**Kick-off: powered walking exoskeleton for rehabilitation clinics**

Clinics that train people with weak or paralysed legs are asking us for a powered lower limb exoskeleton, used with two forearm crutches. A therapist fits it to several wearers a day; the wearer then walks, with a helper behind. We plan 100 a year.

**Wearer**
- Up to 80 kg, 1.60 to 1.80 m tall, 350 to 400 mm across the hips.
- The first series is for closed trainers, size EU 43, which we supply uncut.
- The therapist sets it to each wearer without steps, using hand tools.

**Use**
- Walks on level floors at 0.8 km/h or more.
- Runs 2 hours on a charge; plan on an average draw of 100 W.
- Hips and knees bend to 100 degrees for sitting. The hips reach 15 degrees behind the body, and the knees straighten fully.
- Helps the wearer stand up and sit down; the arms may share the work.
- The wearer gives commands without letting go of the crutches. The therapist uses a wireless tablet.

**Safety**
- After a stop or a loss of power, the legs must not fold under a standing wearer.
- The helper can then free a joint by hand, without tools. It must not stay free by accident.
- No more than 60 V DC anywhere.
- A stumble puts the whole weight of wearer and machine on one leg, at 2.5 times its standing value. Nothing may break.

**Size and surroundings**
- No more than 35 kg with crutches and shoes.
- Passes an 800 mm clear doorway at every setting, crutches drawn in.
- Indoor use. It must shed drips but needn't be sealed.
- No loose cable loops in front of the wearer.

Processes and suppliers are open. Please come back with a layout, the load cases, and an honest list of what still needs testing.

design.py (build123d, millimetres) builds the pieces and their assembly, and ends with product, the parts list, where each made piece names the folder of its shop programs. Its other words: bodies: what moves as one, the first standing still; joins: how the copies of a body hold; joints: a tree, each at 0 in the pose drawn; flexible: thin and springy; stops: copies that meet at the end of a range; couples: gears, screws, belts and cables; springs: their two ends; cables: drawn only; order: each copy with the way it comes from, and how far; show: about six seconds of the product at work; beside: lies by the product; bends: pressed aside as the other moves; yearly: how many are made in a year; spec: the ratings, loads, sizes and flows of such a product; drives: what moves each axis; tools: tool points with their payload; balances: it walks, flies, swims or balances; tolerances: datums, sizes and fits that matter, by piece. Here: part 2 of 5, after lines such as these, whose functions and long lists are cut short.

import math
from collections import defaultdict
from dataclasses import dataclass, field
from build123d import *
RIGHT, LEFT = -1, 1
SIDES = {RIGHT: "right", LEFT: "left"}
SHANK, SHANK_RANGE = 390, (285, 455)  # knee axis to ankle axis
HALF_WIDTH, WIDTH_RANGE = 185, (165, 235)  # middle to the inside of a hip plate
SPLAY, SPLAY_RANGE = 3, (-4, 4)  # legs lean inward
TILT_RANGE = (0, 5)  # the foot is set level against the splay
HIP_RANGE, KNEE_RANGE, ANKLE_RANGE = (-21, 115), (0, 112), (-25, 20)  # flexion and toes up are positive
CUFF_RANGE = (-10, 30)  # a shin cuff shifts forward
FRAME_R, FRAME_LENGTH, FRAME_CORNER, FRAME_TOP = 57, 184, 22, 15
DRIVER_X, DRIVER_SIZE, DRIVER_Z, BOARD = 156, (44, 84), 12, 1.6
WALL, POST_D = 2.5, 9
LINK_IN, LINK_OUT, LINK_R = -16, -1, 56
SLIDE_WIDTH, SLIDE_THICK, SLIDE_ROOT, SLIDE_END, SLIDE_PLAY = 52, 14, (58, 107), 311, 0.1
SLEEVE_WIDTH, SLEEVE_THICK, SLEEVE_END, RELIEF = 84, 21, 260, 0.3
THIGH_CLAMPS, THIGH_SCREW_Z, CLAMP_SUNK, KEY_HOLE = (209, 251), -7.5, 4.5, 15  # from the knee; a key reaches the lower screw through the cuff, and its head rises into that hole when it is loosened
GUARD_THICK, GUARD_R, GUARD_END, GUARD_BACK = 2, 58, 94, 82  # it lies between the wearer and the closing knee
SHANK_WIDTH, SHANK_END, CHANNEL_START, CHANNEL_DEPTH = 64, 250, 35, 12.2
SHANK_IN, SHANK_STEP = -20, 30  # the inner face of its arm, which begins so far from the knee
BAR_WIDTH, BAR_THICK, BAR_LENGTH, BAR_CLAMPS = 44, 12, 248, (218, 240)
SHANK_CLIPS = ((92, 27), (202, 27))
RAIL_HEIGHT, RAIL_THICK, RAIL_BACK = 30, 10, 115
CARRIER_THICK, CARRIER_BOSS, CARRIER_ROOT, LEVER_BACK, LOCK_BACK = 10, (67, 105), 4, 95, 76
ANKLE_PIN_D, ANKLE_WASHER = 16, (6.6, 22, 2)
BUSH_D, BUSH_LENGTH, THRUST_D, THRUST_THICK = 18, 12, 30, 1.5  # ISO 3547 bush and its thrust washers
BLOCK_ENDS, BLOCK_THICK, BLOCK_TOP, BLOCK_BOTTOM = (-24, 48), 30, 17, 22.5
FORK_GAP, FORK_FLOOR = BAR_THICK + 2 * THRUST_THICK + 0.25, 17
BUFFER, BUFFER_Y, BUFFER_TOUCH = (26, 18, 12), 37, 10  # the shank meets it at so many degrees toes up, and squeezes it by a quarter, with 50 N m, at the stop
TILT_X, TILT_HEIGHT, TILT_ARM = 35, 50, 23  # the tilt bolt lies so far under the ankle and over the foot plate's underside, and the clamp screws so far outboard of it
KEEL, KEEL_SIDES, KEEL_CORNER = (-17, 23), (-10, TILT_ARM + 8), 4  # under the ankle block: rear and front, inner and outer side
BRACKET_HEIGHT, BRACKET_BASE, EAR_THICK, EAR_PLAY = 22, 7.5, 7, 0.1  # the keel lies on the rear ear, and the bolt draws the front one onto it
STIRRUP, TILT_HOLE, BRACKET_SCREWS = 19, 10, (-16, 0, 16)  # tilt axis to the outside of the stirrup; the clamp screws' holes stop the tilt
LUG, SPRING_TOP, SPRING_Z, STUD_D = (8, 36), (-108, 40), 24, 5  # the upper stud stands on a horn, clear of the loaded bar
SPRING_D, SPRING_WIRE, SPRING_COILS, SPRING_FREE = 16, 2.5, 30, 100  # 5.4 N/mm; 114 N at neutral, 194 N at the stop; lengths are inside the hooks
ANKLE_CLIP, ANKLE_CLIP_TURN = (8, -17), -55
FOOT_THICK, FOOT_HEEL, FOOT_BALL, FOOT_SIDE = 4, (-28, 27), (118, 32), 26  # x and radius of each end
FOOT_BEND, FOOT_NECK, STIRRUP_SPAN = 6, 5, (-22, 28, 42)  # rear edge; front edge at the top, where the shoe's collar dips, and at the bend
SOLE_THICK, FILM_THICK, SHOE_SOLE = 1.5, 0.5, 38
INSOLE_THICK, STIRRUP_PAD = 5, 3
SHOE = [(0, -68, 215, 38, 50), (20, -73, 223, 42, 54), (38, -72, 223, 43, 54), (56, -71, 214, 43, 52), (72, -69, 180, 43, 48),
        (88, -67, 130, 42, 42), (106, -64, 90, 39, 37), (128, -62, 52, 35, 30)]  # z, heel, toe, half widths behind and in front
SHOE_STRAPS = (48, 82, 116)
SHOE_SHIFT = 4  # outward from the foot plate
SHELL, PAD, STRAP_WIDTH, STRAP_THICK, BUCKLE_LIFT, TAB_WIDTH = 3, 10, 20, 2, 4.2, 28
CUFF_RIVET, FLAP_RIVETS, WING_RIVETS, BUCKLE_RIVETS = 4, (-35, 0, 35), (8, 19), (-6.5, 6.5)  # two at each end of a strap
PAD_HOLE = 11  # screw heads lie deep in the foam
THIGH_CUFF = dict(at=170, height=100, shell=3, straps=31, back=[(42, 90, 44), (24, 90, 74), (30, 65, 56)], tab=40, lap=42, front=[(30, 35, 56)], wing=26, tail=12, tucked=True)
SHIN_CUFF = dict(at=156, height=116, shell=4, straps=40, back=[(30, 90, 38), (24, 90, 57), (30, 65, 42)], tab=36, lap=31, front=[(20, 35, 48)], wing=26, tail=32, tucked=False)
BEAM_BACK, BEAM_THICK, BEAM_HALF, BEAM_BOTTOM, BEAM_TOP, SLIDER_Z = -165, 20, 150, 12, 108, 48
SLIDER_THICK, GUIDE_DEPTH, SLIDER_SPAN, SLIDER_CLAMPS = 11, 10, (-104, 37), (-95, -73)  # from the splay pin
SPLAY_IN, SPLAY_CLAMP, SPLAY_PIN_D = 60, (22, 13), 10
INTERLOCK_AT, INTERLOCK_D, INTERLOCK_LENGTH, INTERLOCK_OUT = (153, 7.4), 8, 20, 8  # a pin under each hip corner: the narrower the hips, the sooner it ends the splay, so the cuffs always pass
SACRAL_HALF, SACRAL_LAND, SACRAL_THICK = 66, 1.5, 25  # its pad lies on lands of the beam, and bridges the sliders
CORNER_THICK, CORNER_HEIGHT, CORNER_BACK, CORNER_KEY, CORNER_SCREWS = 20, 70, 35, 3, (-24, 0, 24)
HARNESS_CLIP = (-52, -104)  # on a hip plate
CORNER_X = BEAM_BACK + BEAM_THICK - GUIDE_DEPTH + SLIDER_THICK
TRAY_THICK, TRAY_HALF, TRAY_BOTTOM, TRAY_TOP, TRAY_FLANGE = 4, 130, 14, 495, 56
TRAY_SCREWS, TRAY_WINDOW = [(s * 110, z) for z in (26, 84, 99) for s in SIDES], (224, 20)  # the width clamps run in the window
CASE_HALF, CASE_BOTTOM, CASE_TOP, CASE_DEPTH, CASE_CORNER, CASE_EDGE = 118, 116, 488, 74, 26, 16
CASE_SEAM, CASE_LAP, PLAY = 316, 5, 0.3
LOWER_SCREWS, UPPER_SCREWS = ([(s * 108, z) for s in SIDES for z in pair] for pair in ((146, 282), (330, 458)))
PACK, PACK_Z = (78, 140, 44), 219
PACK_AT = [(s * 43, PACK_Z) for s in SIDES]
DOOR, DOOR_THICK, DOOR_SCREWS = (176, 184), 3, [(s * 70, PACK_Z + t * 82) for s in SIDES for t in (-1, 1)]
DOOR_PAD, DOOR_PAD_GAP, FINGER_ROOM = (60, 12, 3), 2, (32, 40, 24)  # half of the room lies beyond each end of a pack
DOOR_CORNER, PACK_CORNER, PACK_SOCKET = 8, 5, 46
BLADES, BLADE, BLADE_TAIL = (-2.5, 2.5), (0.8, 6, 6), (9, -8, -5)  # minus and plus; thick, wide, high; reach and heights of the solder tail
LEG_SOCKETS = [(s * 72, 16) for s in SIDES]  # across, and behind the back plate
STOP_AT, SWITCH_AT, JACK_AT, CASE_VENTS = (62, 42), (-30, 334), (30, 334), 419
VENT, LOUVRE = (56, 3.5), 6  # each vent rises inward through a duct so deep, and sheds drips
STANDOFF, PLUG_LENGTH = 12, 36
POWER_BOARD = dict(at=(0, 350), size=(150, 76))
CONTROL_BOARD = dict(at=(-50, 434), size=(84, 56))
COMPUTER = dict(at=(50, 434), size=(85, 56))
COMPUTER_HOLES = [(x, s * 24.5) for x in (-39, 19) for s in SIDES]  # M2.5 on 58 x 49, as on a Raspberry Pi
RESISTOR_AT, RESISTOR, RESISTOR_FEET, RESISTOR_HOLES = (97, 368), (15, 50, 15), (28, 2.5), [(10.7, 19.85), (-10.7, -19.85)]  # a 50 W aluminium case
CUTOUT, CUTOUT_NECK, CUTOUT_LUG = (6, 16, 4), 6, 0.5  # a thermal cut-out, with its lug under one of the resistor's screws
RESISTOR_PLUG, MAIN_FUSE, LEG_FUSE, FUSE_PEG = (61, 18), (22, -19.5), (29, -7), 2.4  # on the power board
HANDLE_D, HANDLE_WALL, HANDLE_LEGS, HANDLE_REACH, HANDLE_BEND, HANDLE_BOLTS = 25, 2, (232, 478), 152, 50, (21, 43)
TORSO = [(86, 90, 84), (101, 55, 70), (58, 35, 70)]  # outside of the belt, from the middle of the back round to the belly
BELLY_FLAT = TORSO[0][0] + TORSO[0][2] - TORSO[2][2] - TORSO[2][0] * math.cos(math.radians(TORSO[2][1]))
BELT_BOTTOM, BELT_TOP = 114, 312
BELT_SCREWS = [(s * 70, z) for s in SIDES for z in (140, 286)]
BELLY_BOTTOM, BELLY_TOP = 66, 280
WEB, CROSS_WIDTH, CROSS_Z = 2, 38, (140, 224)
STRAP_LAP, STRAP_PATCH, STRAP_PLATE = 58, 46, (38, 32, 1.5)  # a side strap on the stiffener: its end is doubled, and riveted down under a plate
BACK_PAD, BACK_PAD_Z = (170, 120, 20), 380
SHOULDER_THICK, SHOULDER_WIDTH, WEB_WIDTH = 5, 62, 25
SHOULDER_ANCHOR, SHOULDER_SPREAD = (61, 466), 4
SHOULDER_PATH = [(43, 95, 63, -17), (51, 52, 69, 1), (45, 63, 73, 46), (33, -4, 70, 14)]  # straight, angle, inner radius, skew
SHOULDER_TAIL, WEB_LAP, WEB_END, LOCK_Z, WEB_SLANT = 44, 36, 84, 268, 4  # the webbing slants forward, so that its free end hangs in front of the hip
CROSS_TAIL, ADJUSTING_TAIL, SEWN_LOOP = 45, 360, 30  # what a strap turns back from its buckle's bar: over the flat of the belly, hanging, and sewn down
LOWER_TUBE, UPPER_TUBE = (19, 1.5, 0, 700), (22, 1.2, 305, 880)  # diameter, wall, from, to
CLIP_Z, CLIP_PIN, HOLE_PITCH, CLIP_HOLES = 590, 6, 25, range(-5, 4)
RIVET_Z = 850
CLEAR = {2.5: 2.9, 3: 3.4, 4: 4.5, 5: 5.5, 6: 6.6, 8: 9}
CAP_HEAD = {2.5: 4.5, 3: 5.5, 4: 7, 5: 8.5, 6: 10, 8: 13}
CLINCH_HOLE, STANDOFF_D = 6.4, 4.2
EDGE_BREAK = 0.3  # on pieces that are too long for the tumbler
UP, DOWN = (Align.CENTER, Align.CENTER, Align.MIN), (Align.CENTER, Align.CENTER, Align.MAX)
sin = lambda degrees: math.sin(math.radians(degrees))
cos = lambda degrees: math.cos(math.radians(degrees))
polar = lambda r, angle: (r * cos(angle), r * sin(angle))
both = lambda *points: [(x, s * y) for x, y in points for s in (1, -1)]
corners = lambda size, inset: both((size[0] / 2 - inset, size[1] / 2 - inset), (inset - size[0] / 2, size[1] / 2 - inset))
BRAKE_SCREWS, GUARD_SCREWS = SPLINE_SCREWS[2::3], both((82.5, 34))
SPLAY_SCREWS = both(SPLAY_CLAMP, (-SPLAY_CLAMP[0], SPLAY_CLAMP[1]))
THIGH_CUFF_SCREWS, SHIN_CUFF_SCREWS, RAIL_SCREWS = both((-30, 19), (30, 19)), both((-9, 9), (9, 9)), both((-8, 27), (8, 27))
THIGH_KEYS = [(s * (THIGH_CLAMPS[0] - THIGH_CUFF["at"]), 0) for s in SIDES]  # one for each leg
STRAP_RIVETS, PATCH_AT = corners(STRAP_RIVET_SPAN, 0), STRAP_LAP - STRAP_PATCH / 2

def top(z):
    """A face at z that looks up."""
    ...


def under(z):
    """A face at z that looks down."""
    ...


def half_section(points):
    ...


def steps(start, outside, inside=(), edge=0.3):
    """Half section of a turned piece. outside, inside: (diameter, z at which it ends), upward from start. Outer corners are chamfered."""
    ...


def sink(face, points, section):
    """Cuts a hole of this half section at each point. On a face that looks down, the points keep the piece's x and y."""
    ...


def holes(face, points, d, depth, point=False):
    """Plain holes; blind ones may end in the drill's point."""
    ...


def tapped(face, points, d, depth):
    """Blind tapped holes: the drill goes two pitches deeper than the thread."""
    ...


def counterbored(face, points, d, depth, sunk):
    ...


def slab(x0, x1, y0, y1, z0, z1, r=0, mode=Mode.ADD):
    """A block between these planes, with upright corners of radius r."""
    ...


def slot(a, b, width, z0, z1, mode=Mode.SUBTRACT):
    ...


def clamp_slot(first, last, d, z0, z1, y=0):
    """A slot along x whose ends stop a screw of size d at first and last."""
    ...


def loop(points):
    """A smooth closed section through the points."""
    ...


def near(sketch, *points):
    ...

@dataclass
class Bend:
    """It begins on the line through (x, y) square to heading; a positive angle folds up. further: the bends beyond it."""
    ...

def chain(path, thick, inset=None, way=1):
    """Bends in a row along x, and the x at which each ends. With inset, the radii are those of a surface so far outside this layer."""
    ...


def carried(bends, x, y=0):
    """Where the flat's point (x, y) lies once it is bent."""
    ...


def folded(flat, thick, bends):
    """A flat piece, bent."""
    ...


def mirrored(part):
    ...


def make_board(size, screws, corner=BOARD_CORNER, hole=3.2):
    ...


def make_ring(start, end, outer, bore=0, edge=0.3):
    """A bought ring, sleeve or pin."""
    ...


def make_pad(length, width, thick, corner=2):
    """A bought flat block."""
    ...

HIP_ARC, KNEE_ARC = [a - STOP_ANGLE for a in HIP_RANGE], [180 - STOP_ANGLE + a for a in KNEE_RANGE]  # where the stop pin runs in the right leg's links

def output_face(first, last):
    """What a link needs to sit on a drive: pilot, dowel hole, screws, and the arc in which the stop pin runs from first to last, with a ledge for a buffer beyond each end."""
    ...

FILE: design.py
def knee_guard_flat():
    """As the right thigh sleeve sees it: the back of the knee is +y."""
    with BuildSketch() as flat:
        with BuildLine():
            edge = CenterArc((0, 0), GUARD_R, 130, 150)
            Polyline(edge @ 1, (GUARD_END, -SLEEVE_WIDTH / 2), (GUARD_END, FRAME_R - 5), (GUARD_R, GUARD_BACK), (8, GUARD_BACK), edge @ 0)
        make_face()
        fillet([v for v in flat.vertices() if v.X > GUARD_END - 1], 8)
        fillet(flat.vertices().group_by(Axis.Y)[-1], 25)
        with Locations(*GUARD_SCREWS):
            Circle(CLEAR[4] / 2, mode=Mode.SUBTRACT)
    return flat.sketch, GUARD_THICK, []


def make_knee_guard():
    return folded(*knee_guard_flat())


def make_upper_shank(edge=EDGE_BREAK):
    with BuildPart() as link:
        with BuildSketch(top(SHANK_IN)) as outline:
            Circle(LINK_R)
            Rectangle(SHANK_END, SHANK_WIDTH, align=(Align.MIN, Align.CENTER))
            fillet(near(outline, *both((45, SHANK_WIDTH / 2))), 25)
            fillet(outline.vertices().group_by(Axis.X)[-1], 8)
        extrude(amount=LINK_OUT - SHANK_IN)
        slab(-2 * LINK_R, SHANK_STEP, -2 * LINK_R, 2 * LINK_R, SHANK_IN, LINK_IN, mode=Mode.SUBTRACT)
        slab(CHANNEL_START, SHANK_END + 20, -BAR_WIDTH / 2, BAR_WIDTH / 2, LINK_OUT - CHANNEL_DEPTH, LINK_OUT, 8, Mode.SUBTRACT)
        slot((70, 0), (112, 0), 22, SHANK_IN, LINK_OUT)
        if edge:
            inner, disc, floor, outer = link.faces().filter_by(Plane.XY).sort_by(Axis.Z)
            chamfer([*inner.edges(), *disc.edges().filter_by(GeomType.CIRCLE), *floor.inner_wires()[0].edges(), *outer.edges()], edge)
        output_face(*KNEE_ARC)
        holes(top(LINK_OUT), [(x, 0) for x in BAR_CLAMPS], 8, LINK_OUT - SHANK_IN)
        tapped(top(LINK_OUT), both(*SHANK_CLIPS), 4, 9)
        tapped(top(LINK_OUT), [(SHIN_CUFF["at"] + x, y) for x, y in RAIL_SCREWS], 5, 12)
    return link.part


def make_lower_shank():
    """About the ankle's axis; forward is +y. Its spur bears on the buffer and carries the spring's horn, and its two slanted ends stop on the floor of the fork."""
    half = (BAR_WIDTH - SLIDE_PLAY) / 2
    down, up = ANKLE_RANGE
    heel, toe = (FORK_FLOOR + half * sin(down)) / cos(down), (FORK_FLOOR - half * sin(up)) / cos(up)
    nose = polar(FORK_FLOOR / cos((up - down) / 2), (up + down) / 2)
    reach = BUFFER_Y + BUFFER[1] / 2
    root, tip = (((FORK_FLOOR - BUFFER[0] - y * sin(BUFFER_TOUCH)) / cos(BUFFER_TOUCH), y) for y in (half, reach))
    half_horn, gap = reach - SPRING_TOP[1], SHANK_END - SHANK_RANGE[0] + 6  # the upper shank passes between bar and horn
    horn = [(SPRING_TOP[0] - half_horn, SPRING_TOP[1] + s * half_horn) for s in (1, -1)]
    crotch = [(gap, horn[1][1]), (gap, half)]
    with BuildPart() as link:
        with BuildSketch(top(-BAR_THICK / 2)) as outline:
            Polygon((-BAR_LENGTH, -half), (heel, -half), nose, (toe, half), root, tip, *horn, *crotch, (-BAR_LENGTH, half), align=None)
            fillet(near(outline, nose), FORK_FLOOR + 4)
            fillet(near(outline, (heel, -half), (toe, half), tip), 2)
            fillet(near(outline, root), 3)
            fillet(near(outline, *horn, *crotch), 5.5)
            fillet(outline.vertices().group_by(Axis.X)[0], 9)
        extrude(amount=BAR_THICK)
        holes(top(BAR_THICK / 2), [(0, 0)], BUSH_D, BAR_THICK)
        holes(top(BAR_THICK / 2), [SPRING_TOP], 5, BAR_THICK)
        clamp_slot(BAR_CLAMPS[0] - SHANK_RANGE[1], BAR_CLAMPS[1] - SHANK_RANGE[0], 8, -BAR_THICK / 2, BAR_THICK / 2)
    return link.part


def make_right_ankle_block():
    """A fork for the lower shank, on a keel that takes the tilt bolt and the two screws that clamp the foot's tilt."""
    (rear, front), side = BLOCK_ENDS, BLOCK_THICK / 2
    with BuildPart() as block:
        with BuildSketch(top(-side)) as outline:
            Polygon((BLOCK_BOTTOM, rear), (BLOCK_BOTTOM, front), (6 - BLOCK_TOP, front), (-BLOCK_TOP, 9), (-BLOCK_TOP, -9), (-2, rear), align=None)
            fillet(near(outline, (-BLOCK_TOP, -9), (-BLOCK_TOP, 9), (-2, rear)), 12)
            fillet(near(outline, (6 - BLOCK_TOP, front)), 6)
        extrude(amount=BLOCK_THICK)
        with BuildSketch(Plane.YZ.offset(BLOCK_BOTTOM)) as keel:
            with Locations((sum(KEEL) / 2, sum(KEEL_SIDES) / 2)):
                Rectangle(KEEL[1] - KEEL[0], KEEL_SIDES[1] - KEEL_SIDES[0])
            fillet(keel.vertices().group_by(Axis.Y)[0], KEEL_CORNER)
        extrude(amount=TILT_X + BRACKET_HEIGHT / 2 - BLOCK_BOTTOM)
        slab(-2 * BLOCK_TOP, FORK_FLOOR, 2 * rear, 2 * front, -FORK_GAP / 2, FORK_GAP / 2, mode=Mode.SUBTRACT)
        holes(top(side), [(0, 0)], ANKLE_PIN_D, BLOCK_THICK)
        holes(top(side), [LUG], 5, BLOCK_THICK)
        holes(top(side), [ANKLE_CLIP], 4, BLOCK_THICK)
        holes(Plane.XZ.offset(-KEEL[0]), [(TILT_X, 0)], 8.2, KEEL[1] - KEEL[0])
        holes(Plane.XZ.offset(-KEEL[0]), [(TILT_X, TILT_ARM)], 8, KEEL[1] - KEEL[0])
    return block.part


def make_left_ankle_block():
    return mirrored(make_right_ankle_block())


ANKLE_PIN_END, ANKLE_THREAD = BLOCK_THICK / 2 + 0.1, 12  # the screw seats on the pin, and leaves the fork open


def ankle_pin_section():
    return steps(-BLOCK_THICK / 2 - 1.5, [(ANKLE_PIN_D + 4, -BLOCK_THICK / 2), (ANKLE_PIN_D - 0.02, ANKLE_PIN_END)], edge=0.5)


def make_ankle_pin():
    with BuildPart() as pin:
        revolve(ankle_pin_section(), Axis.Z)
        tapped(top(ANKLE_PIN_END), [(0, 0)], 6, ANKLE_THREAD)
    return pin.part


def make_spring_stud(height):
    """A spring anchor with an M5 thread; its groove lies this high."""
    with BuildPart() as stud:
        revolve(steps(-6, [(5, 0), (8, height - SPRING_D / 2 - 0.2), (STUD_D, height + SPRING_D / 2 + 0.2), (8, height + 9.5)]), Axis.Z)
    return stud.part


def spring_ends(toes_up):
    """The two studs, as the lower shank sees them."""
    return Vector(*SPRING_TOP, SPRING_Z), (Rot(0, 0, toes_up) * Pos(*LUG, SPRING_Z)).position


def spring_length(side):
    top_stud, lug_stud = spring_ends(TOES_UP[side])
    return round((top_stud - lug_stud).length + STUD_D, 2)


def make_ankle_spring(side):
    """A tension spring whose hooks bear on the far sides of its studs; coils and hooks are drawn as a tube"""
    return make_ring(0, spring_length(side), SPRING_D, SPRING_D - 2 * SPRING_WIRE, 0)


EAR_FACES = (KEEL[0], KEEL[1] + EAR_PLAY)
BRACKET_AT = sum(EAR_FACES) / 2
STIRRUP_IN, STIRRUP_TOP = FOOT_SIDE + FOOT_NECK + FOOT_BEND, TILT_HEIGHT + BRACKET_HEIGHT / 2  # its inner face from the foot's middle, and its height
TILT_OUT = STIRRUP_IN + FOOT_THICK + STIRRUP


def make_tilt_bracket():
    """Its two ears grip the ankle block's keel. x runs along the tilt bolt, y outward, z up."""
    half, floor = (EAR_FACES[1] - EAR_FACES[0]) / 2, BRACKET_BASE - STIRRUP
    ear = Plane.YZ.offset(half + EAR_THICK)
    with BuildPart() as bracket:
        slab(-half - EAR_THICK, half + EAR_THICK, -STIRRUP, TILT_ARM + 10, -BRACKET_HEIGHT / 2, BRACKET_HEIGHT / 2, 2)
        slab(-half, half, floor, 2 * TILT_ARM, -BRACKET_HEIGHT, BRACKET_HEIGHT, KEEL_CORNER + 0.2, Mode.SUBTRACT)
        holes(ear, [(0, 0)], 8.2, 2 * (half + EAR_THICK))
        holes(ear, [polar(TILT_ARM, -sum(TILT_RANGE) / 2)], TILT_HOLE, 2 * (half + EAR_THICK))
        holes(Plane.XZ.offset(STIRRUP), [(x, 0) for x in BRACKET_SCREWS], 5, BRACKET_BASE + 1)
    return bracket.part


def sole_outline():
    (heel, r0), (ball, r1) = FOOT_HEEL, FOOT_BALL
    with BuildSketch() as outline:
        with BuildLine():
            ThreePointArc((heel, 2 * r0 - FOOT_SIDE), (heel - r0, r0 - FOOT_SIDE), (heel, -FOOT_SIDE))
            Line((heel, -FOOT_SIDE), (ball, -FOOT_SIDE))
            ThreePointArc((ball, -FOOT_SIDE), (ball + r1, r1 - FOOT_SIDE), (ball, 2 * r1 - FOOT_SIDE))
            Line((ball, 2 * r1 - FOOT_SIDE), (heel, 2 * r0 - FOOT_SIDE))
        make_face()
    return outline.sketch


def stirrup_edge(low):
    """Its outline from this height upward, as x and height."""
    rear, front, root = STIRRUP_SPAN
    return [(rear, low), (rear, STIRRUP_TOP), (front, STIRRUP_TOP), (front, STIRRUP_TOP - BRACKET_HEIGHT), (root, FOOT_THICK + 2 * FOOT_BEND), (root, low)]


def foot_plate_flat(side):
    """The plate under the foot, and its stirrup. Drawn for the right foot, whose outside is -y."""
    t, r, out = FOOT_THICK, FOOT_BEND, FOOT_SIDE + FOOT_NECK
    upright = Bend(0, side * out, side * 90, 90, r, t)
    edge = [(x, -(out + upright.allowance + z - t - r)) for x, z in stirrup_edge(0)[1:-1]]
    neck = [(x, -FOOT_SIDE) for x in STIRRUP_SPAN[::2]]
    with BuildSketch() as flat:
        add(sole_outline())
        Polygon((neck[0][0], 0), *edge, (neck[1][0], 0), align=None)
        fillet(near(flat, *edge), 5)
        fillet(near(flat, *neck), FOOT_NECK - 0.5)
        if side == LEFT:
            mirror(about=Plane.XZ, mode=Mode.REPLACE)
    return flat.sketch, t, [upright]


STIRRUP_HOLE, STIRRUP_SINK = 6, 11.3  # for M5 countersunk screws


def stirrup_face(side):
    """The stirrup's inner face, about its middle screw."""
    return Plane((BRACKET_AT, side * STIRRUP_IN, TILT_HEIGHT), x_dir=(1, 0, 0), z_dir=(0, -side, 0))


def make_foot_plate(side):
    r = STIRRUP_HOLE / 2
    with BuildPart() as plate:
        add(folded(*foot_plate_flat(side)))
        sink(stirrup_face(side), [(x, 0) for x in BRACKET_SCREWS], [(STIRRUP_SINK / 2, 0), (r, r - STIRRUP_SINK / 2), (r, -FOOT_THICK)])
    return plate.part


def make_right_foot_plate():
    return make_foot_plate(RIGHT)


def make_left_foot_plate():
    return make_foot_plate(LEFT)


def stirrup_pad_flat():
    with BuildSketch() as flat:
        Polygon(*stirrup_edge(FOOT_THICK + FOOT_BEND)[::-1], align=None)
        fillet(flat.vertices(), 3)
    return flat.sketch, STIRRUP_PAD, []


def make_stirrup_pad():
    return folded(*stirrup_pad_flat())


def insole_outline(notch, beside):
    """It fills the shoe. Its notch for the stirrup begins so far out from the foot's middle, and is so much wider each side."""
    rear, _, root = STIRRUP_SPAN
    with BuildSketch() as outline:
        add(Face(Pos(0, -SHOE_SHIFT) * shoe_section(0, *SHOE[3][1:], -4)))
        with Locations(((rear + root) / 2, -notch)):
            RectangleRounded(root - rear + 2 * beside, 2 * FOOT_SIDE, 1, align=(Align.CENTER, Align.MAX), mode=Mode.SUBTRACT)
    return outline.sketch


def insole_flat():
    """It covers plate and filler."""
    return insole_outline(FOOT_SIDE + FOOT_NECK, 0.5), INSOLE_THICK, []


def make_insole():
    return folded(*insole_flat())


FILLER_THICK = SOLE_THICK + FILM_THICK + FOOT_THICK


def insole_filler_flat():
    """It lies round the plate and is level with it, so that the foot feels no step."""
    with BuildSketch() as flat:
        add(insole_outline(FOOT_SIDE / 2, FOOT_NECK))
        add(sole_outline(), mode=Mode.SUBTRACT)
    return flat.sketch, FILLER_THICK, []


def make_insole_filler():
    return folded(*insole_filler_flat())


def sole_flat():
    return sole_outline(), SOLE_THICK, []


def make_sole():
    return folded(*sole_flat())


def make_foot_sensor_film():
    with BuildPart() as film:
        extrude(sole_outline(), amount=FILM_THICK)
    return film.part


def shoe_section(z, heel, toe, behind, front, grow):
    heel, toe, behind, front = heel - grow, toe + grow, behind + grow, front + grow
    half = [(heel + (toe - heel) * s, w) for s, w in ((0.04, 0.62 * behind), (0.18, 0.97 * behind), (0.43, (behind + front) / 2), (0.72, front), (0.93, 0.64 * front))]
    return loop([(x, y, z) for x, y in ((heel, 0), *((x, -y) for x, y in half), (toe, 0), *half[::-1])])


def shoe_body(grow):
    rise = lambda z: grow if 50 < z < SHOE[-1][0] else abs(grow) if z > 50 else 0
    return Solid.make_loft([shoe_section(z + rise(z), *row, grow) for z, *row in SHOE])


def make_shoe():
    with BuildSketch(Plane.XZ) as straps:  # three, over the instep
        with Locations(*[(x, 62) for x in SHOE_STRAPS]):
            Polygon((-12, 0), (12, 0), (42, 62), (18, 62), align=None)
    with BuildSketch(Plane.XZ) as collar:  # it dips under the ankle
        Polygon((-90, 112), (-52, 108), (-36, 78), (32, 78), (40, 140), (-90, 140), align=None)
    with BuildPart() as shoe:
        add(shoe_body(2.5))
        extrude(straps.sketch, amount=70, both=True, mode=Mode.INTERSECT)
        add(shoe_body(0))
        add(shoe_body(-3.5).split(top(SHOE_SOLE), Keep.TOP), mode=Mode.SUBTRACT)
        extrude(collar.sketch, amount=70, both=True, mode=Mode.SUBTRACT)
    return shoe.part


# ======== Cuffs: in the flat, x runs forward round the leg and z toward it

def make_cuff_rail():
    """Forward is +y."""
    with BuildPart() as rail:
        slab(-RAIL_HEIGHT / 2, RAIL_HEIGHT / 2, -RAIL_BACK, SHANK_WIDTH / 2, 0, RAIL_THICK, 4)
        holes(top(RAIL_THICK), RAIL_SCREWS, CLEAR[5], RAIL_THICK)
        slot((0, CUFF_RANGE[0] - LEVER_BACK + 0.1), (0, CUFF_RANGE[1] - LOCK_BACK - 0.1), 6.2, 0, RAIL_THICK)
    return rail.part


CARRIER_FLOOR = SHANK_IN - LINK_OUT - 0.2  # its tongue passes under the upper shank


def make_cuff_carrier():
    (front, rear), low = CARRIER_BOSS, CARRIER_FLOOR - CARRIER_THICK
    with BuildPart() as carrier:
        with BuildSketch(Plane.YZ) as side:
            Polygon((-rear, 0), (-rear, low), (18, low), (18, CARRIER_FLOOR), (-front, CARRIER_FLOOR), (-front, 0), align=None)
            fillet(side.vertices().filter_by(lambda v: v.Y < 0), CARRIER_ROOT)
        extrude(amount=RAIL_HEIGHT / 2, both=True)
        tapped(top(0), [(0, -LEVER_BACK), (0, -LOCK_BACK)], 6, 15)
        holes(top(CARRIER_FLOOR), SHIN_CUFF_SCREWS, 5, CARRIER_THICK)
    return carrier.part


def make_clamp_lever():
    with BuildPart() as lever:
        revolve(steps(-20, [(6, 0), (14, 5), (18, 26)], edge=0.6), Axis.Z)
        with BuildSketch(Plane.YZ.offset(4)) as root:
            with Locations((0, 19)):
                RectangleRounded(13, 11, 3)
        with BuildSketch(Plane.YZ.offset(58)) as end:
            with Locations((0, 34)):
                RectangleRounded(15, 6, 2.5)
        loft([root.sketch, end.sketch])
    return lever.part


RIVET_HOLE = CUFF_RIVET + 0.2
flap_lap = lambda cuff: cuff["back"][1][0] - SHELL


def shell_bends(cuff):
    return chain(cuff["back"][:1], cuff["shell"], 0, -1), chain(cuff["front"], cuff["shell"], 0)


def flap_bends(cuff):
    _, (_, angle, radius), last = cuff["back"]
    return chain([(flap_lap(cuff), angle, radius + SHELL), last], SHELL, 0, -1)


def flap_place(cuff):
    """The flap's flat, lapped over the shell's rear end."""
    (back, rear), _ = shell_bends(cuff)
    return carried(back, -rear[0]) * Pos(0, 0, -SHELL)


def cuff_shell_flat(cuff, screws, keys=()):
    """The stiff part, from the front wing to the middle of the back: it carries the drive's push."""
    (back, rear), (front, ahead) = shell_bends(cuff)
    with BuildSketch() as flat:
        with Locations((-rear[0] - flap_lap(cuff), 0)):
            RectangleRounded(flap_lap(cuff) + rear[0] + ahead[0] + cuff["wing"], cuff["height"], 4, align=(Align.MIN, Align.CENTER))
        with Locations(*both(*[(ahead[0] + x, cuff["straps"]) for x in WING_RIVETS]), *[(-rear[0] - flap_lap(cuff) / 2, y) for y in FLAP_RIVETS]):
            Circle(RIVET_HOLE / 2, mode=Mode.SUBTRACT)
        with Locations(*[(y, x) for x, y in screws]):
            Circle(CLEAR[5] / 2, mode=Mode.SUBTRACT)
        for x, y in keys:
            with Locations((y, x)):
                Circle(KEY_HOLE / 2, mode=Mode.SUBTRACT)
    return flat.sketch, cuff["shell"], back + front


def cuff_flap_flat(cuff):
    """The springy part, round the inside of the leg: it bends open to let the leg in."""
    bends, ends = flap_bends(cuff)
    with BuildSketch() as flat:
        RectangleRounded(ends[0] + 10, cuff["height"], 4, align=(Align.MAX, Align.CENTER))
        with Locations(*both((-ends[1] - cuff["tab"], cuff["straps"]))):  # two fingers carry the buckles
            RectangleRounded(ends[1] + cuff["tab"] - ends[0] + 10, TAB_WIDTH, 6, align=(Align.MIN, Align.CENTER))
        with Locations(*both(*[(-ends[1] - 7, cuff["straps"] + y) for y in BUCKLE_RIVETS]), *[(-flap_lap(cuff) / 2, y) for y in FLAP_RIVETS]):
            Circle(RIVET_HOLE / 2, mode=Mode.SUBTRACT)
    return flat.sketch, SHELL, bends


def cuff_pad_flat(cuff, screws):
    back, rear = chain(cuff["back"] + [(cuff["tab"], 42, cuff["lap"])], PAD, cuff["shell"], -1)
    front, ahead = chain(cuff["front"], PAD, cuff["shell"])
    with BuildSketch() as flat:
        with Locations((-rear[-1] - 5, 0)):
            RectangleRounded(rear[-1] + 5 + ahead[0] + cuff["wing"], cuff["height"] + 10, 4, align=(Align.MIN, Align.CENTER))
        with Locations(*[(y, x) for x, y in screws]):
            Circle(PAD_HOLE / 2, mode=Mode.SUBTRACT)
    return flat.sketch, PAD, back + front


def thigh_shell_flat():
    return cuff_shell_flat(THIGH_CUFF, THIGH_CUFF_SCREWS, THIGH_KEYS)


def shin_shell_flat():
    return cuff_shell_flat(SHIN_CUFF, SHIN_CUFF_SCREWS)


def make_thigh_cuff_shell():
    return folded(*thigh_shell_flat())


def make_shin_cuff_shell():
    return folded(*shin_shell_flat())


def make_thigh_cuff_flap():
    return folded(*cuff_flap_flat(THIGH_CUFF))


def make_shin_cuff_flap():
    return folded(*cuff_flap_flat(SHIN_CUFF))


def make_thigh_cuff_pad():
    return folded(*cuff_pad_flat(THIGH_CUFF, THIGH_CUFF_SCREWS + THIGH_KEYS))


def make_shin_cuff_pad():
    return folded(*cuff_pad_flat(SHIN_CUFF, SHIN_CUFF_SCREWS))


def cuff_rivets(cuff):
    """The end of a strap on the shell, and the rivets of its buckle on the flap; z points away from the leg."""
    (_, (front, ahead)), (bends, ends) = shell_bends(cuff), flap_bends(cuff)
    return carried(front, ahead[0]) * FLIP, flap_place(cuff) * carried(bends, -ends[1] - 7) * FLIP


def make_ladder_strap(cuff):
    """A toothed ratchet strap, from its rivets over the front of the leg and through the buckle; a long tail is tucked along the flap. Only the teeth near the buckle are drawn"""
    start, buckle = cuff_rivets(cuff)
    bends, bend_ends = flap_bends(cuff)
    inside = flap_place(cuff) * carried(bends, -bend_ends[0] - cuff["back"][2][0] + cuff["tail"]) * FLIP
    side = lambda place, x, z: Vector((place * Pos(x, 0, z)).position.X, (place * Pos(x, 0, z)).position.Z)
    way = lambda place: side(place, 1, 0) - side(place, 0, 0)
    meet = lambda a, u, b, v: a + u * ((b - a).cross(v).Z / u.cross(v).Z)
    with BuildPart() as strap:
        with BuildSketch(Plane.XZ):
            with BuildLine():
                ends = []
                for out in (0, STRAP_THICK):
                    a, b, c = side(start, 0, out), side(buckle, cuff["tail"], BUCKLE_LIFT + out), side(inside, 0, out)
                    rest = [meet(b, way(buckle), c, way(inside)), c] if cuff["tucked"] else [b]
                    FilletPolyline(a, meet(a, way(start), b, way(buckle)), *rest, radius=cuff["lap"] * 0.7 + out)
                    ends.append((a, rest[-1]))
                for pair in zip(*ends):
                    Line(*pair)
            make_face()
        extrude(amount=STRAP_WIDTH / 2, both=True)
        with Locations(*[buckle * Pos(x, 0, BUCKLE_LIFT + STRAP_THICK) for x in range(-32, cuff["tail"] - 4, 4)]):
            Box(1.6, STRAP_WIDTH - 5, 1.4, mode=Mode.SUBTRACT)
        with Locations(*[start * Pos(x, 0) for x in WING_RIVETS]):
            Cylinder(RIVET_HOLE / 2, 3 * STRAP_THICK, mode=Mode.SUBTRACT)
    return strap.part


def make_ratchet_buckle():
    """About its rivets; the strap runs through along x."""
    with BuildPart() as buckle:
        with BuildSketch(Plane.XZ) as side:
            Polygon((-32, 0), (5, 0), (5, 1.5), (-5, 1.5), (-5, 9), (6, 13), (5, 16), (-14, 15), (-28, 14), (-32, 8), align=None)
            fillet(near(side, (-28, 14), (-14, 15)), 4)
        extrude(amount=TAB_WIDTH / 2 - 1, both=True)
        slab(-33, -4, -STRAP_WIDTH / 2 - 0.3, STRAP_WIDTH / 2 + 0.3, BUCKLE_LIFT, BUCKLE_LIFT + STRAP_THICK, mode=Mode.SUBTRACT)
        slab(-26, -19, -8, 8, 11, 16, mode=Mode.SUBTRACT)
        holes(top(1.5), [(0, y) for y in BUCKLE_RIVETS], RIVET_HOLE, 1.5)
    return buckle.part


# ======== Pelvis. Beam, sliders and corners: x runs across the wearer, y up, z forward

HIP_PLATE_EDGES = (CORNER_HEIGHT / 2 - SLIDER_Z, -CORNER_HEIGHT / 2 - SLIDER_Z)


def hip_plate_outline(z=0):
    """As a link: x down, y forward, z outward."""
    rear, (low, high) = CORNER_X - 8, HIP_PLATE_EDGES
    with BuildSketch(top(z)) as outline:
        Circle(LINK_R)
        Polygon((high, rear), (low, rear), (low, -105), (20, -30), (0, 0), polar(LINK_R, 160), (high, -67), align=None)
        fillet(near(outline, (high, rear), (low, rear)), 5)
        fillet(near(outline, (high, -67), (low, -105)), 40)
        fillet(near(outline, (10, -54)), 15)
    return outline.sketch


def make_right_hip_plate():
    low, high = HIP_PLATE_EDGES
    with BuildPart() as plate:
        extrude(hip_plate_outline(LINK_IN), amount=LINK_OUT - LINK_IN, dir=(0, 0, 1))
        output_face(*HIP_ARC)
        slab(2 * high, 0, CORNER_X - 0.05, CORNER_X + CORNER_THICK + 0.05, LINK_IN, LINK_IN + CORNER_KEY, mode=Mode.SUBTRACT)  # keys on the corner
        slab(high + 14, low - 11, -112, -48, LINK_IN, LINK_OUT - 6, 10, Mode.SUBTRACT)
        counterbored(top(LINK_OUT), [(y - SLIDER_Z, CORNER_X + CORNER_THICK / 2) for y in CORNER_SCREWS], 6, LINK_OUT - LINK_IN, LINK_OUT - THIGH_SCREW_Z)
        holes(top(LINK_OUT), [HARNESS_CLIP], 4, LINK_OUT - LINK_IN)
    return plate.part


def make_left_hip_plate():
    return mirrored(make_right_hip_plate())


def hip_pad_flat():
    """It lines a hip plate, from the corner's pad forward."""
    with BuildSketch() as flat:
        add(hip_plate_outline())
        with Locations((0, CORNER_X + CORNER_THICK + PAD + 0.5)):
            Rectangle(4 * LINK_R, 2 * LINK_R, align=(Align.CENTER, Align.MAX), mode=Mode.SUBTRACT)
    return flat.sketch, PAD, []


def make_hip_pad():
    return folded(*hip_pad_flat())


def hip_corner_outline(end):
    with BuildSketch() as outline:
        Polygon((-CORNER_BACK, -24), (10, -CORNER_HEIGHT / 2), (end, -CORNER_HEIGHT / 2), (end, CORNER_HEIGHT / 2), (10, CORNER_HEIGHT / 2), (-CORNER_BACK, 24), align=None)
        fillet([v for v in outline.vertices() if v.X < 20], 10)
    return outline.sketch


def corner_pad_flat():
    """A key reaches the splay screws through it."""
    with BuildSketch() as flat:
        add(hip_corner_outline(SPLAY_IN - 0.5))
        with Locations(*SPLAY_SCREWS):
            Circle(PAD_HOLE / 2, mode=Mode.SUBTRACT)
    return flat.sketch, PAD, []


def make_corner_pad():
    return folded(*corner_pad_flat())


def sacral_pad_flat():
    with BuildSketch() as flat:
        RectangleRounded(2 * SACRAL_HALF, BEAM_TOP - BEAM_BOTTOM, 8)
    return flat.sketch, SACRAL_THICK, []


def make_sacral_pad():
    return folded(*sacral_pad_flat())


def make_hip_corner():
    """About the splay pin; the hip plate sits on its +x end."""
    end = SPLAY_IN + CORNER_KEY
    swing = SPLAY_RANGE[1] - math.degrees((CLEAR[8] - 8) / 2 / math.hypot(*SPLAY_CLAMP))
    with BuildPart() as corner:
        extrude(hip_corner_outline(end), amount=CORNER_THICK)
        holes(under(0), [(0, 0)], SPLAY_PIN_D + 0.04, 10, point=True)
        for at in SPLAY_SCREWS:
            a, b = (tuple(Vector(at).rotate(Axis.Z, s * swing))[:2] for s in (1, -1))
            slot(a, b, CLEAR[8], 0, CORNER_THICK)
            slot(a, b, CAP_HEAD[8] + 1.5, CORNER_THICK - 9, CORNER_THICK)
        tapped(Plane.YZ.offset(end), [(y, CORNER_THICK / 2) for y in CORNER_SCREWS], 6, 12.5)
    return corner.part


def make_hip_slider():
    half = (SLIDE_WIDTH - SLIDE_PLAY) / 2
    with BuildPart() as slider:
        slab(*SLIDER_SPAN, -half, half, -SLIDER_THICK, 0, 5)
        holes(top(0), [(0, 0)], SPLAY_PIN_D, 8, point=True)
        holes(top(0), [(x, 0) for x in SLIDER_CLAMPS] + SPLAY_SCREWS, 8, SLIDER_THICK)
    return slider.part

def make_pelvic_beam():
    first, last = WIDTH_RANGE[0] - SPLAY_IN + SLIDER_CLAMPS[0], WIDTH_RANGE[1] - SPLAY_IN + SLIDER_CLAMPS[1]
    (x, y), land = INTERLOCK_AT, BEAM_THICK + SACRAL_LAND
    half = [(x - 26, BEAM_BOTTOM), (x - 8, y - 8), (x + 8, y - 8), (x + 8, y + 8), (BEAM_HALF, y + 19), (BEAM_HALF, BEAM_TOP)]  # with an ear for each interlock pin
    with BuildPart() as beam:
        with BuildSketch() as outline:
            Polygon(*half, *[(-x, y) for x, y in half[::-1]], align=None)
            fillet(outline.vertices(), 7)
        extrude(amount=BEAM_THICK)
        slab(-SACRAL_HALF, SACRAL_HALF, BEAM_BOTTOM, BEAM_TOP, BEAM_THICK, land)
        slab(-2 * BEAM_HALF, 2 * BEAM_HALF, SLIDER_Z - SLIDE_WIDTH / 2, SLIDER_Z + SLIDE_WIDTH / 2, BEAM_THICK - GUIDE_DEPTH, land, mode=Mode.SUBTRACT)
        slot((-82, BEAM_TOP - 16), (82, BEAM_TOP - 16), 20, 6, land)
        clamp_slot(first, last, 8, 0, BEAM_THICK, SLIDER_Z)
        clamp_slot(-last, -first, 8, 0, BEAM_THICK, SLIDER_Z)
        holes(top(BEAM_THICK), [(s * x, y) for s in SIDES], INTERLOCK_D, INTERLOCK_LENGTH - INTERLOCK_OUT + 1, point=True)
        holes(under(0), TRAY_SCREWS[:2], 6, BEAM_THICK - GUIDE_DEPTH)
        tapped(under(0), TRAY_SCREWS[2:], 6, 12)
    return beam.part


# Back plate and housing: x runs to the wearer's right, y up, z backward from the plate's rear face

board_holes = lambda board: corners(board["size"], 4)
placed = lambda at, points: [(at[0] + x, at[1] + y) for x, y in points]
board_screws = lambda board: placed(board["at"], board_holes(board))
STANDOFFS, COMPUTER_SCREWS, RESISTOR_SCREWS = board_screws(POWER_BOARD) + board_screws(CONTROL_BOARD), placed(COMPUTER["at"], COMPUTER_HOLES), placed(RESISTOR_AT, RESISTOR_HOLES)
ANCHORS = [(s * SHOULDER_ANCHOR[0], SHOULDER_ANCHOR[1]) for s in SIDES]


def back_plate_flat():
    t = TRAY_THICK
    bends = [Bend(s * (TRAY_HALF - 2 * t), 0, 90 - s * 90, 90, t, t) for s in (1, -1)]
    along = lambda z: TRAY_HALF - 2 * t + bends[0].allowance + z - 2 * t  # the flat's x of a place on a flange
    half = [(along(24), TRAY_BOTTOM), (along(TRAY_FLANGE), CASE_BOTTOM), (along(TRAY_FLANGE), TRAY_TOP)]
    with BuildSketch() as flat:
        Polygon(*half, *[(-x, y) for x, y in half[::-1]], align=None)
        fillet(flat.vertices(), 8)
        for d, points in ((CLEAR[6], TRAY_SCREWS), (CLEAR[4], LOWER_SCREWS + UPPER_SCREWS), (STANDOFF_D, STANDOFFS + COMPUTER_SCREWS), (CLINCH_HOLE, BELT_SCREWS + ANCHORS),
                          (CLEAR[6], [(s * along(z), y) for s in SIDES for z in HANDLE_BOLTS for y in HANDLE_LEGS])):
            with Locations(*points):
                Circle(d / 2, mode=Mode.SUBTRACT)
        with Locations((0, SLIDER_Z)):
            SlotOverall(*TRAY_WINDOW, mode=Mode.SUBTRACT)
    return flat.sketch, t, bends


def cut_edges(sheet):
    """The square edges round a bent sheet and its windows, on both faces; screw holes are left out."""
    faces = defaultdict(list)
    for face in sheet.faces():
        for edge in face.edges():
            faces[edge].append(face)
    square = lambda edge, a, b: abs(a.normal_at(edge @ 0.5).dot(b.normal_at(edge @ 0.5))) < 0.1
    return {edge: pair for edge, pair in faces.items() if len(pair) == 2 and not edge.is_closed and square(edge, *pair)}


def make_back_plate(edge=EDGE_BREAK):
    with BuildPart() as plate:
        add(folded(*back_plate_flat()))
        if edge:
            chamfer(list(cut_edges(plate.part)), edge)
        holes(top(TRAY_THICK), RESISTOR_SCREWS, 3, TRAY_THICK)
    return plate.part


BAY_FLOOR = CASE_DEPTH - DOOR_THICK - DOOR_PAD_GAP - PACK[2]
PACK_ENDS = [(x, y + s * PACK[1] / 2) for x, y in PACK_AT for s in SIDES]
CASE_TOP_FACE = Plane((0, CASE_TOP, 0), x_dir=(-1, 0, 0), z_dir=(0, 1, 0))
CASE_BOTTOM_FACE = Plane((0, CASE_BOTTOM, 0), x_dir=(1, 0, 0), z_dir=(0, -1, 0))


def case_wall(outer, inner, y0, y1):
    """The back unit's shell between two insets from its skin, from y0 to y1."""
    with BuildPart(mode=Mode.PRIVATE) as wall:
        for inset, mode in ((outer, Mode.ADD), (inner, Mode.SUBTRACT)):
            with BuildPart(mode=mode) as body:
                slab(inset - CASE_HALF, CASE_HALF - inset, CASE_BOTTOM + inset, CASE_TOP - inset, 0, CASE_DEPTH - inset, CASE_CORNER - inset)
                fillet(body.edges().group_by(Axis.Z)[-1], CASE_EDGE - inset)
        slab(-2 * CASE_HALF, 2 * CASE_HALF, y0, y1, 0, CASE_DEPTH, mode=Mode.INTERSECT)
    return wall.part


def case_bosses(screws):
    for x, y in screws:
        slab(*sorted((x - math.copysign(6, x), math.copysign(CASE_HALF - 1, x))), y - 6, y + 6, 0, 16, 2)
    holes(under(0), screws, 5, 9)


def make_battery_housing():
    middle, floor = PACK_Z, CASE_DEPTH - DOOR_THICK
    around = lambda x, y, size, out, z0, z1, r, mode=Mode.ADD: slab(x - size[0] / 2 - out, x + size[0] / 2 + out, y - size[1] / 2 - out, y + size[1] / 2 + out, z0, z1, r + out, mode)
    with BuildPart() as case:
        add(case_wall(0, WALL, CASE_BOTTOM, CASE_SEAM))
        add(case_wall(WALL, 2 * WALL, CASE_SEAM - CASE_LAP, CASE_SEAM))
        add(case_wall(WALL + PLAY, 2 * WALL, CASE_SEAM, CASE_SEAM + CASE_LAP))  # the lip under the electronics cover
        around(0, middle, DOOR, 3, floor - WALL, CASE_DEPTH - 1, DOOR_CORNER)
        for x, y in PACK_AT:  # battery bays
            around(x, y, PACK, 3, BAY_FLOOR - WALL, floor, PACK_CORNER)
        for x, y in PACK_ENDS:  # room for the fingers that pull a pack out
            around(x, y, FINGER_ROOM, WALL, floor - FINGER_ROOM[2] - WALL, floor, 4)
        with Locations(*[(x, y, floor) for x, y in DOOR_SCREWS]):
            Cylinder(5, 8, align=DOWN)
        case_bosses(LOWER_SCREWS)
        for x, y in PACK_AT:
            around(x, y, PACK, 0.6, BAY_FLOOR, CASE_DEPTH, PACK_CORNER, Mode.SUBTRACT)
            around(x, y + PACK_SOCKET, (24, 12), 0.2, BAY_FLOOR - WALL, BAY_FLOOR, 1, Mode.SUBTRACT)
        for x, y in PACK_ENDS:
            around(x, y, FINGER_ROOM, 0, floor - FINGER_ROOM[2], floor, 4, Mode.SUBTRACT)
        around(0, middle, DOOR, 0.6, floor, CASE_DEPTH, DOOR_CORNER, Mode.SUBTRACT)
        holes(top(floor), DOOR_SCREWS, 4, 6.5)
        holes(CASE_BOTTOM_FACE, LEG_SOCKETS, 16.5, WALL)
    return case.part


def make_electronics_cover():
    with BuildPart() as cover:
        add(case_wall(0, WALL, CASE_SEAM + PLAY, CASE_TOP))
        case_bosses(UPPER_SCREWS)
        holes(CASE_TOP_FACE, [STOP_AT], 16.5, WALL)
        holes(top(CASE_DEPTH), [JACK_AT], 8.5, WALL)
        with BuildSketch(top(CASE_DEPTH)):
            with Locations(SWITCH_AT):
                Rectangle(19.2, 12.9)
        extrude(amount=-WALL, mode=Mode.SUBTRACT)
        for wall, mode in ((2, Mode.ADD), (0, Mode.SUBTRACT)):
            with BuildSketch(top(CASE_DEPTH)) as vents:
                with Locations((0, CASE_VENTS)):
                    with GridLocations(96, 10, 2, 8):
                        SlotCenterToCenter(VENT[0], VENT[1] + 2 * wall)
            extrude(vents.sketch, amount=LOUVRE / cos(45), dir=(0, 1, -1), mode=mode)
    return cover.part


def battery_door_flat():
    with BuildSketch() as flat:
        RectangleRounded(*DOOR, DOOR_CORNER)
        with Locations(*[(x, y - PACK_Z) for x, y in DOOR_SCREWS]):
            Circle(CLEAR[3] / 2, mode=Mode.SUBTRACT)
        with Locations((0, -DOOR[1] / 2)):
            SlotCenterToCenter(28, 10, mode=Mode.SUBTRACT)  # finger notch
    return flat.sketch, DOOR_THICK, []


def make_battery_door():
    return folded(*battery_door_flat())


def door_pad_flat():
    with BuildSketch() as flat:
        RectangleRounded(*DOOR_PAD[:2], 2)
    return flat.sketch, DOOR_PAD[2], []


def make_door_pad():
    return folded(*door_pad_flat())


def make_power_board():
    with BuildPart() as board:
        add(make_board(POWER_BOARD["size"], board_holes(POWER_BOARD)))
        holes(top(BOARD), [(s * x, y) for x, y in (MAIN_FUSE, LEG_FUSE) for s in SIDES], FUSE_PEG, BOARD)
    return board.part


def make_control_board():
    return make_board(CONTROL_BOARD["size"], board_holes(CONTROL_BOARD))


def make_computer():
    with BuildPart() as computer:
        add(make_board(COMPUTER["size"], COMPUTER_HOLES, hole=2.7))
        slab(-18, 14, -14, 14, BOARD, 12, 1)
        slab(24, 42.5, -26, 26, BOARD, 15)
        slab(-35, 15, 22, 27, BOARD, 10)
    return computer.part


def make_braking_resistor():
    (wide, long, high), (across, foot) = RESISTOR, RESISTOR_FEET
    with BuildPart() as resistor:
        slab(-wide / 2, wide / 2, -long / 2, long / 2, 0, high)
        fillet(resistor.edges().filter_by(Axis.Y).group_by(Axis.Z)[-1], 5)
        for x, y in RESISTOR_HOLES:
            slab(*sorted((0, math.copysign(across / 2, x))), y - 5, y + 5, 0, foot)
        holes(top(foot), RESISTOR_HOLES, 3.2, foot)
        with Locations(Plane.XZ * Pos(0, high / 2)):
            Cylinder(1.2, long + 20)  # its two terminals
    return resistor.part


def make_thermal_cutout():
    """About its screw."""
    wide, long, high = CUTOUT
    with BuildPart() as cutout:
        slot((0, 0), (0, -CUTOUT_NECK), wide, 0, CUTOUT_LUG, Mode.ADD)
        slab(-wide / 2, wide / 2, -CUTOUT_NECK - long, -CUTOUT_NECK, 0, high, 1)
        holes(top(CUTOUT_LUG), [(0, 0)], 3.2, CUTOUT_LUG)
    return cutout.part


def make_battery_blade():
    (thick, wide, high), (reach, z0, z1) = BLADE, BLADE_TAIL
    with BuildPart() as blade:
        with BuildSketch(Plane.YZ) as side:
            Polygon((-wide / 2, z0), (reach, z0), (reach, z1), (wide / 2, z1), (wide / 2, high), (-wide / 2, high), align=None)
            chamfer(side.vertices().group_by(Axis.Y)[-1], 1)
        extrude(amount=thick / 2, both=True)
    return blade.part


def make_battery_socket():
    blade = make_battery_blade()
    with BuildPart() as socket:
        slab(-11.9, 11.9, -5.9, 5.9, -WALL, -1.2, 1)
        slab(-17, 17, -7, 7, -WALL - 8, -WALL, 1)
        add([Pos(x, 0) * blade for x in BLADES], mode=Mode.SUBTRACT)
    return socket.part


def make_battery_pack():
    thick, wide, high = BLADE
    with BuildPart() as pack:
        add(make_pad(*PACK, PACK_CORNER))
        with Locations(*[(x, PACK_SOCKET) for x in BLADES]):
            Box(thick, wide + 1, high + 1, align=UP, mode=Mode.SUBTRACT)
    return pack.part


def make_panel_part(inside, thread, outside):
    """A bought button or socket; the panel's face is z = 0. inside: (diameter, depth); thread: (diameter, length); outside: (diameter, top)."""
    with BuildPart() as part:
        revolve(steps(-inside[1], [(inside[0], -thread[1]), (thread[0], 0), *outside], edge=0.4), Axis.Z)
    return part.part


def make_panel_nut(bore, across, height=3):
    with BuildPart() as nut:
        with BuildSketch():
            RegularPolygon(across / 2, 6, major_radius=False)
            Circle(bore / 2, mode=Mode.SUBTRACT)
        extrude(amount=height)
    return nut.part


def make_leg_plug():
    with BuildPart() as plug:
        revolve(steps(3, [(19, 13), (16, 26), (12, PLUG_LENGTH)], edge=0.5), Axis.Z)
        holes(under(3), [(0, 0)], 16, 6)
    return plug.part


def make_charge_socket():
    with BuildPart() as socket:
        add(make_panel_part((6.5, 13), (8, 8), [(10, 2)]))
        holes(top(2), [(0, 0)], 5.7, 11)
        revolve(steps(-9, [(2, 1)]), Axis.Z)
    return socket.part


def make_lock_nut():
    with BuildPart() as nut:
        add(make_panel_nut(8, 13, 6.8))
        revolve(half_section([(4, 6.8), (6.1, 6.8), (6.1, 8.2), (5.2, 9.2), (4, 9.2)]), Axis.Z)
    return nut.part


def handle_insert_section():
    return steps(-3, [(HANDLE_D - 0.2, 0), (HANDLE_D - 2 * HANDLE_WALL - 0.4, HANDLE_BOLTS[1] - HANDLE_START + 8)], edge=0.6)


def make_handle_insert():
    """It closes the tube's end and takes the screws."""
    with BuildPart() as insert:
        revolve(handle_insert_section(), Axis.Z)
        holes(Plane.YZ.offset(HANDLE_D / 2), [(0, z - HANDLE_START) for z in HANDLE_BOLTS], 6, HANDLE_D)
    return insert.part


def make_rocker_switch():
    with BuildPart() as switch:
        slab(-3.9, 3.9, -2.4, 2.4, -17, -11)
        slab(-9.5, 9.5, -6.35, 6.35, -11, 0)
        slab(-10.5, 10.5, -7.5, 7.5, 0, 2)
        with BuildSketch(Plane.XZ):
            Polygon((-8, 2), (8, 2), (8, 5), (-8, 3), align=None)
        extrude(amount=5, both=True)
    return switch.part


def handle_path():
    span = HANDLE_LEGS[1] - HANDLE_LEGS[0]
    with BuildLine() as path:
        FilletPolyline((0, 0), (HANDLE_REACH, 0), (HANDLE_REACH, span), (0, span), radius=HANDLE_BEND)
    return path.wire()


HANDLE_START = 6


def make_helper_handle():
    with BuildPart() as handle:
        with BuildSketch(Plane.YZ):
            Circle(HANDLE_D / 2)
            Circle(HANDLE_D / 2 - HANDLE_WALL, mode=Mode.SUBTRACT)
        sweep(path=handle_path())
        holes(top(HANDLE_D / 2), [(x - HANDLE_START, y - HANDLE_LEGS[0]) for x in HANDLE_BOLTS for y in HANDLE_LEGS], CLEAR[6], HANDLE_D / 2)
    return handle.part


# ======== Harness: in the flat, x runs round the body and z toward it

def wrap_flat(path, end, height, thick, inset, corner, *drilled):
    """A band that runs both ways from its middle along a path, and so far beyond the last bend. drilled: pairs of points and diameter."""
    (right, ends), (left, _) = chain(path, thick, inset), chain(path, thick, inset, -1)
    with BuildSketch() as flat:
        RectangleRounded(2 * (ends[-1] + end), height, corner)
        for points, d in drilled:
            with Locations(*points):
                Circle(d / 2, mode=Mode.SUBTRACT)
    return flat.sketch, thick, right + left


BELT_MIDDLE = (BELT_BOTTOM + BELT_TOP) / 2
BELT_HOLES = [(x, z - BELT_MIDDLE) for x, z in BELT_SCREWS]
BELLY_PATH = [(BELLY_FLAT, *TORSO[2][1:])]
BELLY_X = BEAM_BACK + TORSO[0][2] + TORSO[1][0] + TORSO[1][2] + TORSO[2][0] * cos(TORSO[1][1])


def belt_stiffener_flat():
    corner = chain(TORSO[:1], SHELL, 0)[1][0] + TORSO[1][0]
    rivets = [(s * (corner - PATCH_AT - x), z + y - BELT_MIDDLE) for s in SIDES for x, y in STRAP_RIVETS for z in CROSS_Z]
    return wrap_flat(TORSO[:1], TORSO[1][0] - 2, BELT_TOP - BELT_BOTTOM - 10, SHELL, 0, 14, (BELT_HOLES, CLEAR[5]), (rivets, RIVET_HOLE))


def torso_belt_flat():
    return wrap_flat([TORSO[0], (TORSO[1][0], 28, TORSO[1][2])], 18, BELT_TOP - BELT_BOTTOM, PAD, SHELL, 17, (BELT_HOLES, PAD_HOLE))


def belly_pad_flat():
    return wrap_flat(BELLY_PATH, 42, BELLY_TOP - BELLY_BOTTOM, PAD, SHELL, 40)


def belly_panel_flat():
    return wrap_flat(BELLY_PATH, 12, BELLY_TOP - BELLY_BOTTOM - 24, SHELL, 0, 11)


BUCKLE_LENGTH, BUCKLE_AT, BUCKLE_GAP = 52, 30, 24  # its middle lies so far beyond the belly's bend; the straps end this far apart in it
LOCK_LENGTH, LOCK_GAP = 34, 10
TURN = (-180, WEB)  # round a buckle's bar, away from the body


def cross_strap_flat():
    """Over the belly pad and round a bar of each buckle; its two tails are pulled to tighten the belt."""
    (straight, angle, radius), reach = BELLY_PATH[0], BUCKLE_AT - BUCKLE_GAP / 2
    return wrap_flat([(straight, angle, radius), (reach, *TURN), (reach, -angle, radius + 3 * WEB)], CROSS_TAIL, CROSS_WIDTH, WEB, None, 2)


def side_strap_bends():
    return chain([(TORSO[2][0] - BUCKLE_AT - BUCKLE_GAP / 2, *TORSO[1][1:])], WEB, -WEB)


def side_strap_flat():
    """From its loop on a buckle to the belt's side."""
    (bends, ends), (turn, (round_bar,)) = side_strap_bends(), chain([(0, *TURN)], WEB, way=-1)
    with BuildSketch() as flat:
        with Locations((ends[0] + STRAP_LAP, 0)):
            RectangleRounded(ends[0] + STRAP_LAP + round_bar + SEWN_LOOP, CROSS_WIDTH, 2, align=(Align.MAX, Align.CENTER))
        with Locations(*placed((ends[0] + PATCH_AT, 0), STRAP_RIVETS)):
            Circle(RIVET_HOLE / 2, mode=Mode.SUBTRACT)
    return flat.sketch, WEB, bends + turn


def riveted_flat(length, width, thick, corner):
    with BuildSketch() as flat:
        RectangleRounded(length, width, corner)
        with Locations(*STRAP_RIVETS):
            Circle(RIVET_HOLE / 2, mode=Mode.SUBTRACT)
    return flat.sketch, thick, []


def strap_doubler_flat():
    return riveted_flat(STRAP_PATCH, CROSS_WIDTH, WEB, 2)


def strap_plate_flat():
    return riveted_flat(*STRAP_PLATE, 5)


def back_pad_flat():
    with BuildSketch() as flat:
        RectangleRounded(*BACK_PAD[:2], 30)
    return flat.sketch, BACK_PAD[2], []


def shoulder_pad_flat(side):
    """From its anchor on the back plate over the shoulder to the side of the chest, where it narrows."""
    bends, ends = chain([(s, a, r, -side * skew) for s, a, r, skew in SHOULDER_PATH], SHOULDER_THICK)
    wide, narrow, end = SHOULDER_WIDTH / 2, WEB_WIDTH / 2 + 2, ends[-1] + SHOULDER_TAIL
    half = [(-14, wide), (ends[1] + 6, wide), (end - WEB_LAP, narrow), (end, narrow)]
    with BuildSketch() as flat:
        Polygon(*[(x, -y) for x, y in half], *half[::-1], align=None)
        fillet(flat.vertices().group_by(Axis.X)[0], 10)
        Circle(CLEAR[5] / 2, mode=Mode.SUBTRACT)
    return flat.sketch, SHOULDER_THICK, bends


def shoulder_anchor(side):
    """A shoulder pad's flat, on the pelvis."""
    return Plane((BEAM_BACK, side * SHOULDER_ANCHOR[0], SHOULDER_ANCHOR[1]), x_dir=(0, side * sin(SHOULDER_SPREAD), cos(SHOULDER_SPREAD)), z_dir=(1, 0, 0)).location


def shoulder_end(side):
    """Where the webbing begins on the outside of a shoulder pad, on the pelvis."""
    bends, ends = chain([(s, a, r, -side * skew) for s, a, r, skew in SHOULDER_PATH], SHOULDER_THICK)
    return shoulder_anchor(side) * carried(bends, ends[-1] + SHOULDER_TAIL - WEB_LAP) * Pos(0, 0, -WEB)


def web_flat(length, tail, way):
    """From a ladder lock's bar so far along x, with a tail that is turned back round the bar."""
    turn, (round_bar,) = chain([(0, *TURN)], WEB, way=-way)
    with BuildSketch() as flat:
        with Locations((way * (length - round_bar - tail) / 2, 0)):
            RectangleRounded(length + round_bar + tail, WEB_WIDTH, 2)
    return flat.sketch, WEB, turn


def shoulder_web_flat():
    """From its ladder lock up to a shoulder pad."""
    return web_flat(round(shoulder_end(RIGHT).position.Z - LOCK_Z - LOCK_GAP / 2), SEWN_LOOP, -1)


def adjusting_strap_flat():
    """From the ladder lock down past the belt; its free end hangs in front of the hip."""
    return web_flat(LOCK_Z - LOCK_GAP / 2 - WEB_END, ADJUSTING_TAIL, 1)


def make_belt_stiffener():
    return folded(*belt_stiffener_flat())


def make_torso_belt():
    return folded(*torso_belt_flat())


def make_belly_pad():
    return folded(*belly_pad_flat())


def make_belly_panel():
    return folded(*belly_panel_flat())


def make_cross_strap():
    return folded(*cross_strap_flat())


def make_side_strap():
    return folded(*side_strap_flat())


def make_strap_doubler():
    return folded(*strap_doubler_flat())


def make_strap_plate():
    return folded(*strap_plate_flat())


def make_adjusting_strap():
    return folded(*adjusting_strap_flat())


def make_back_pad():
    return folded(*back_pad_flat())


def make_right_shoulder_pad():
    return folded(*shoulder_pad_flat(RIGHT))


def make_left_shoulder_pad():
    return folded(*shoulder_pad_flat(LEFT))


def make_shoulder_webbing():
    return folded(*shoulder_web_flat())


def make_web_buckle(length, width, gap):
    """A buckle on webbing that lies from z = 0 to WEB; its face is toward -z. Each strap turns round a bar, and is pinched on its way back."""
    face = -3 * WEB - 2
    with BuildPart() as buckle:
        slab(-length / 2, length / 2, -width / 2 - 5, width / 2 + 5, face, WEB + 1.5, 5)
        fillet(buckle.edges().group_by(Axis.Z)[0], 1.5)
        with BuildSketch(Plane.XZ):
            with Locations(*[(s * (gap + length) / 2, -WEB) for s in SIDES]):
                SlotCenterToCenter(length, 4 * WEB)
                SlotCenterToCenter(length, 2 * WEB, mode=Mode.SUBTRACT)
        extrude(amount=width / 2 + 0.3, both=True, mode=Mode.SUBTRACT)
        for s in SIDES:
            slab(s * (length / 2 - 7) - 2, s * (length / 2 - 7) + 2, -width / 2, width / 2, face, -3 * WEB, mode=Mode.SUBTRACT)
    return buckle.part


# ======== Crutch: x is the way that the grip points

def crutch_tube(size, pins, d):
    outer, wall, start, end = size
    with BuildPart() as tube:
        revolve(steps(start, [(outer, end)], [(outer - 2 * wall, end)], 0), Axis.Z)
        for points, size in zip(pins, d):
            holes(Plane.XZ.offset(outer / 2), [(0, z) for z in points], size, outer)
    return tube.part


def make_crutch_upper_tube():
    return crutch_tube(UPPER_TUBE, ([CLIP_Z], [RIVET_Z]), (CLIP_PIN + 0.2, 4.1))
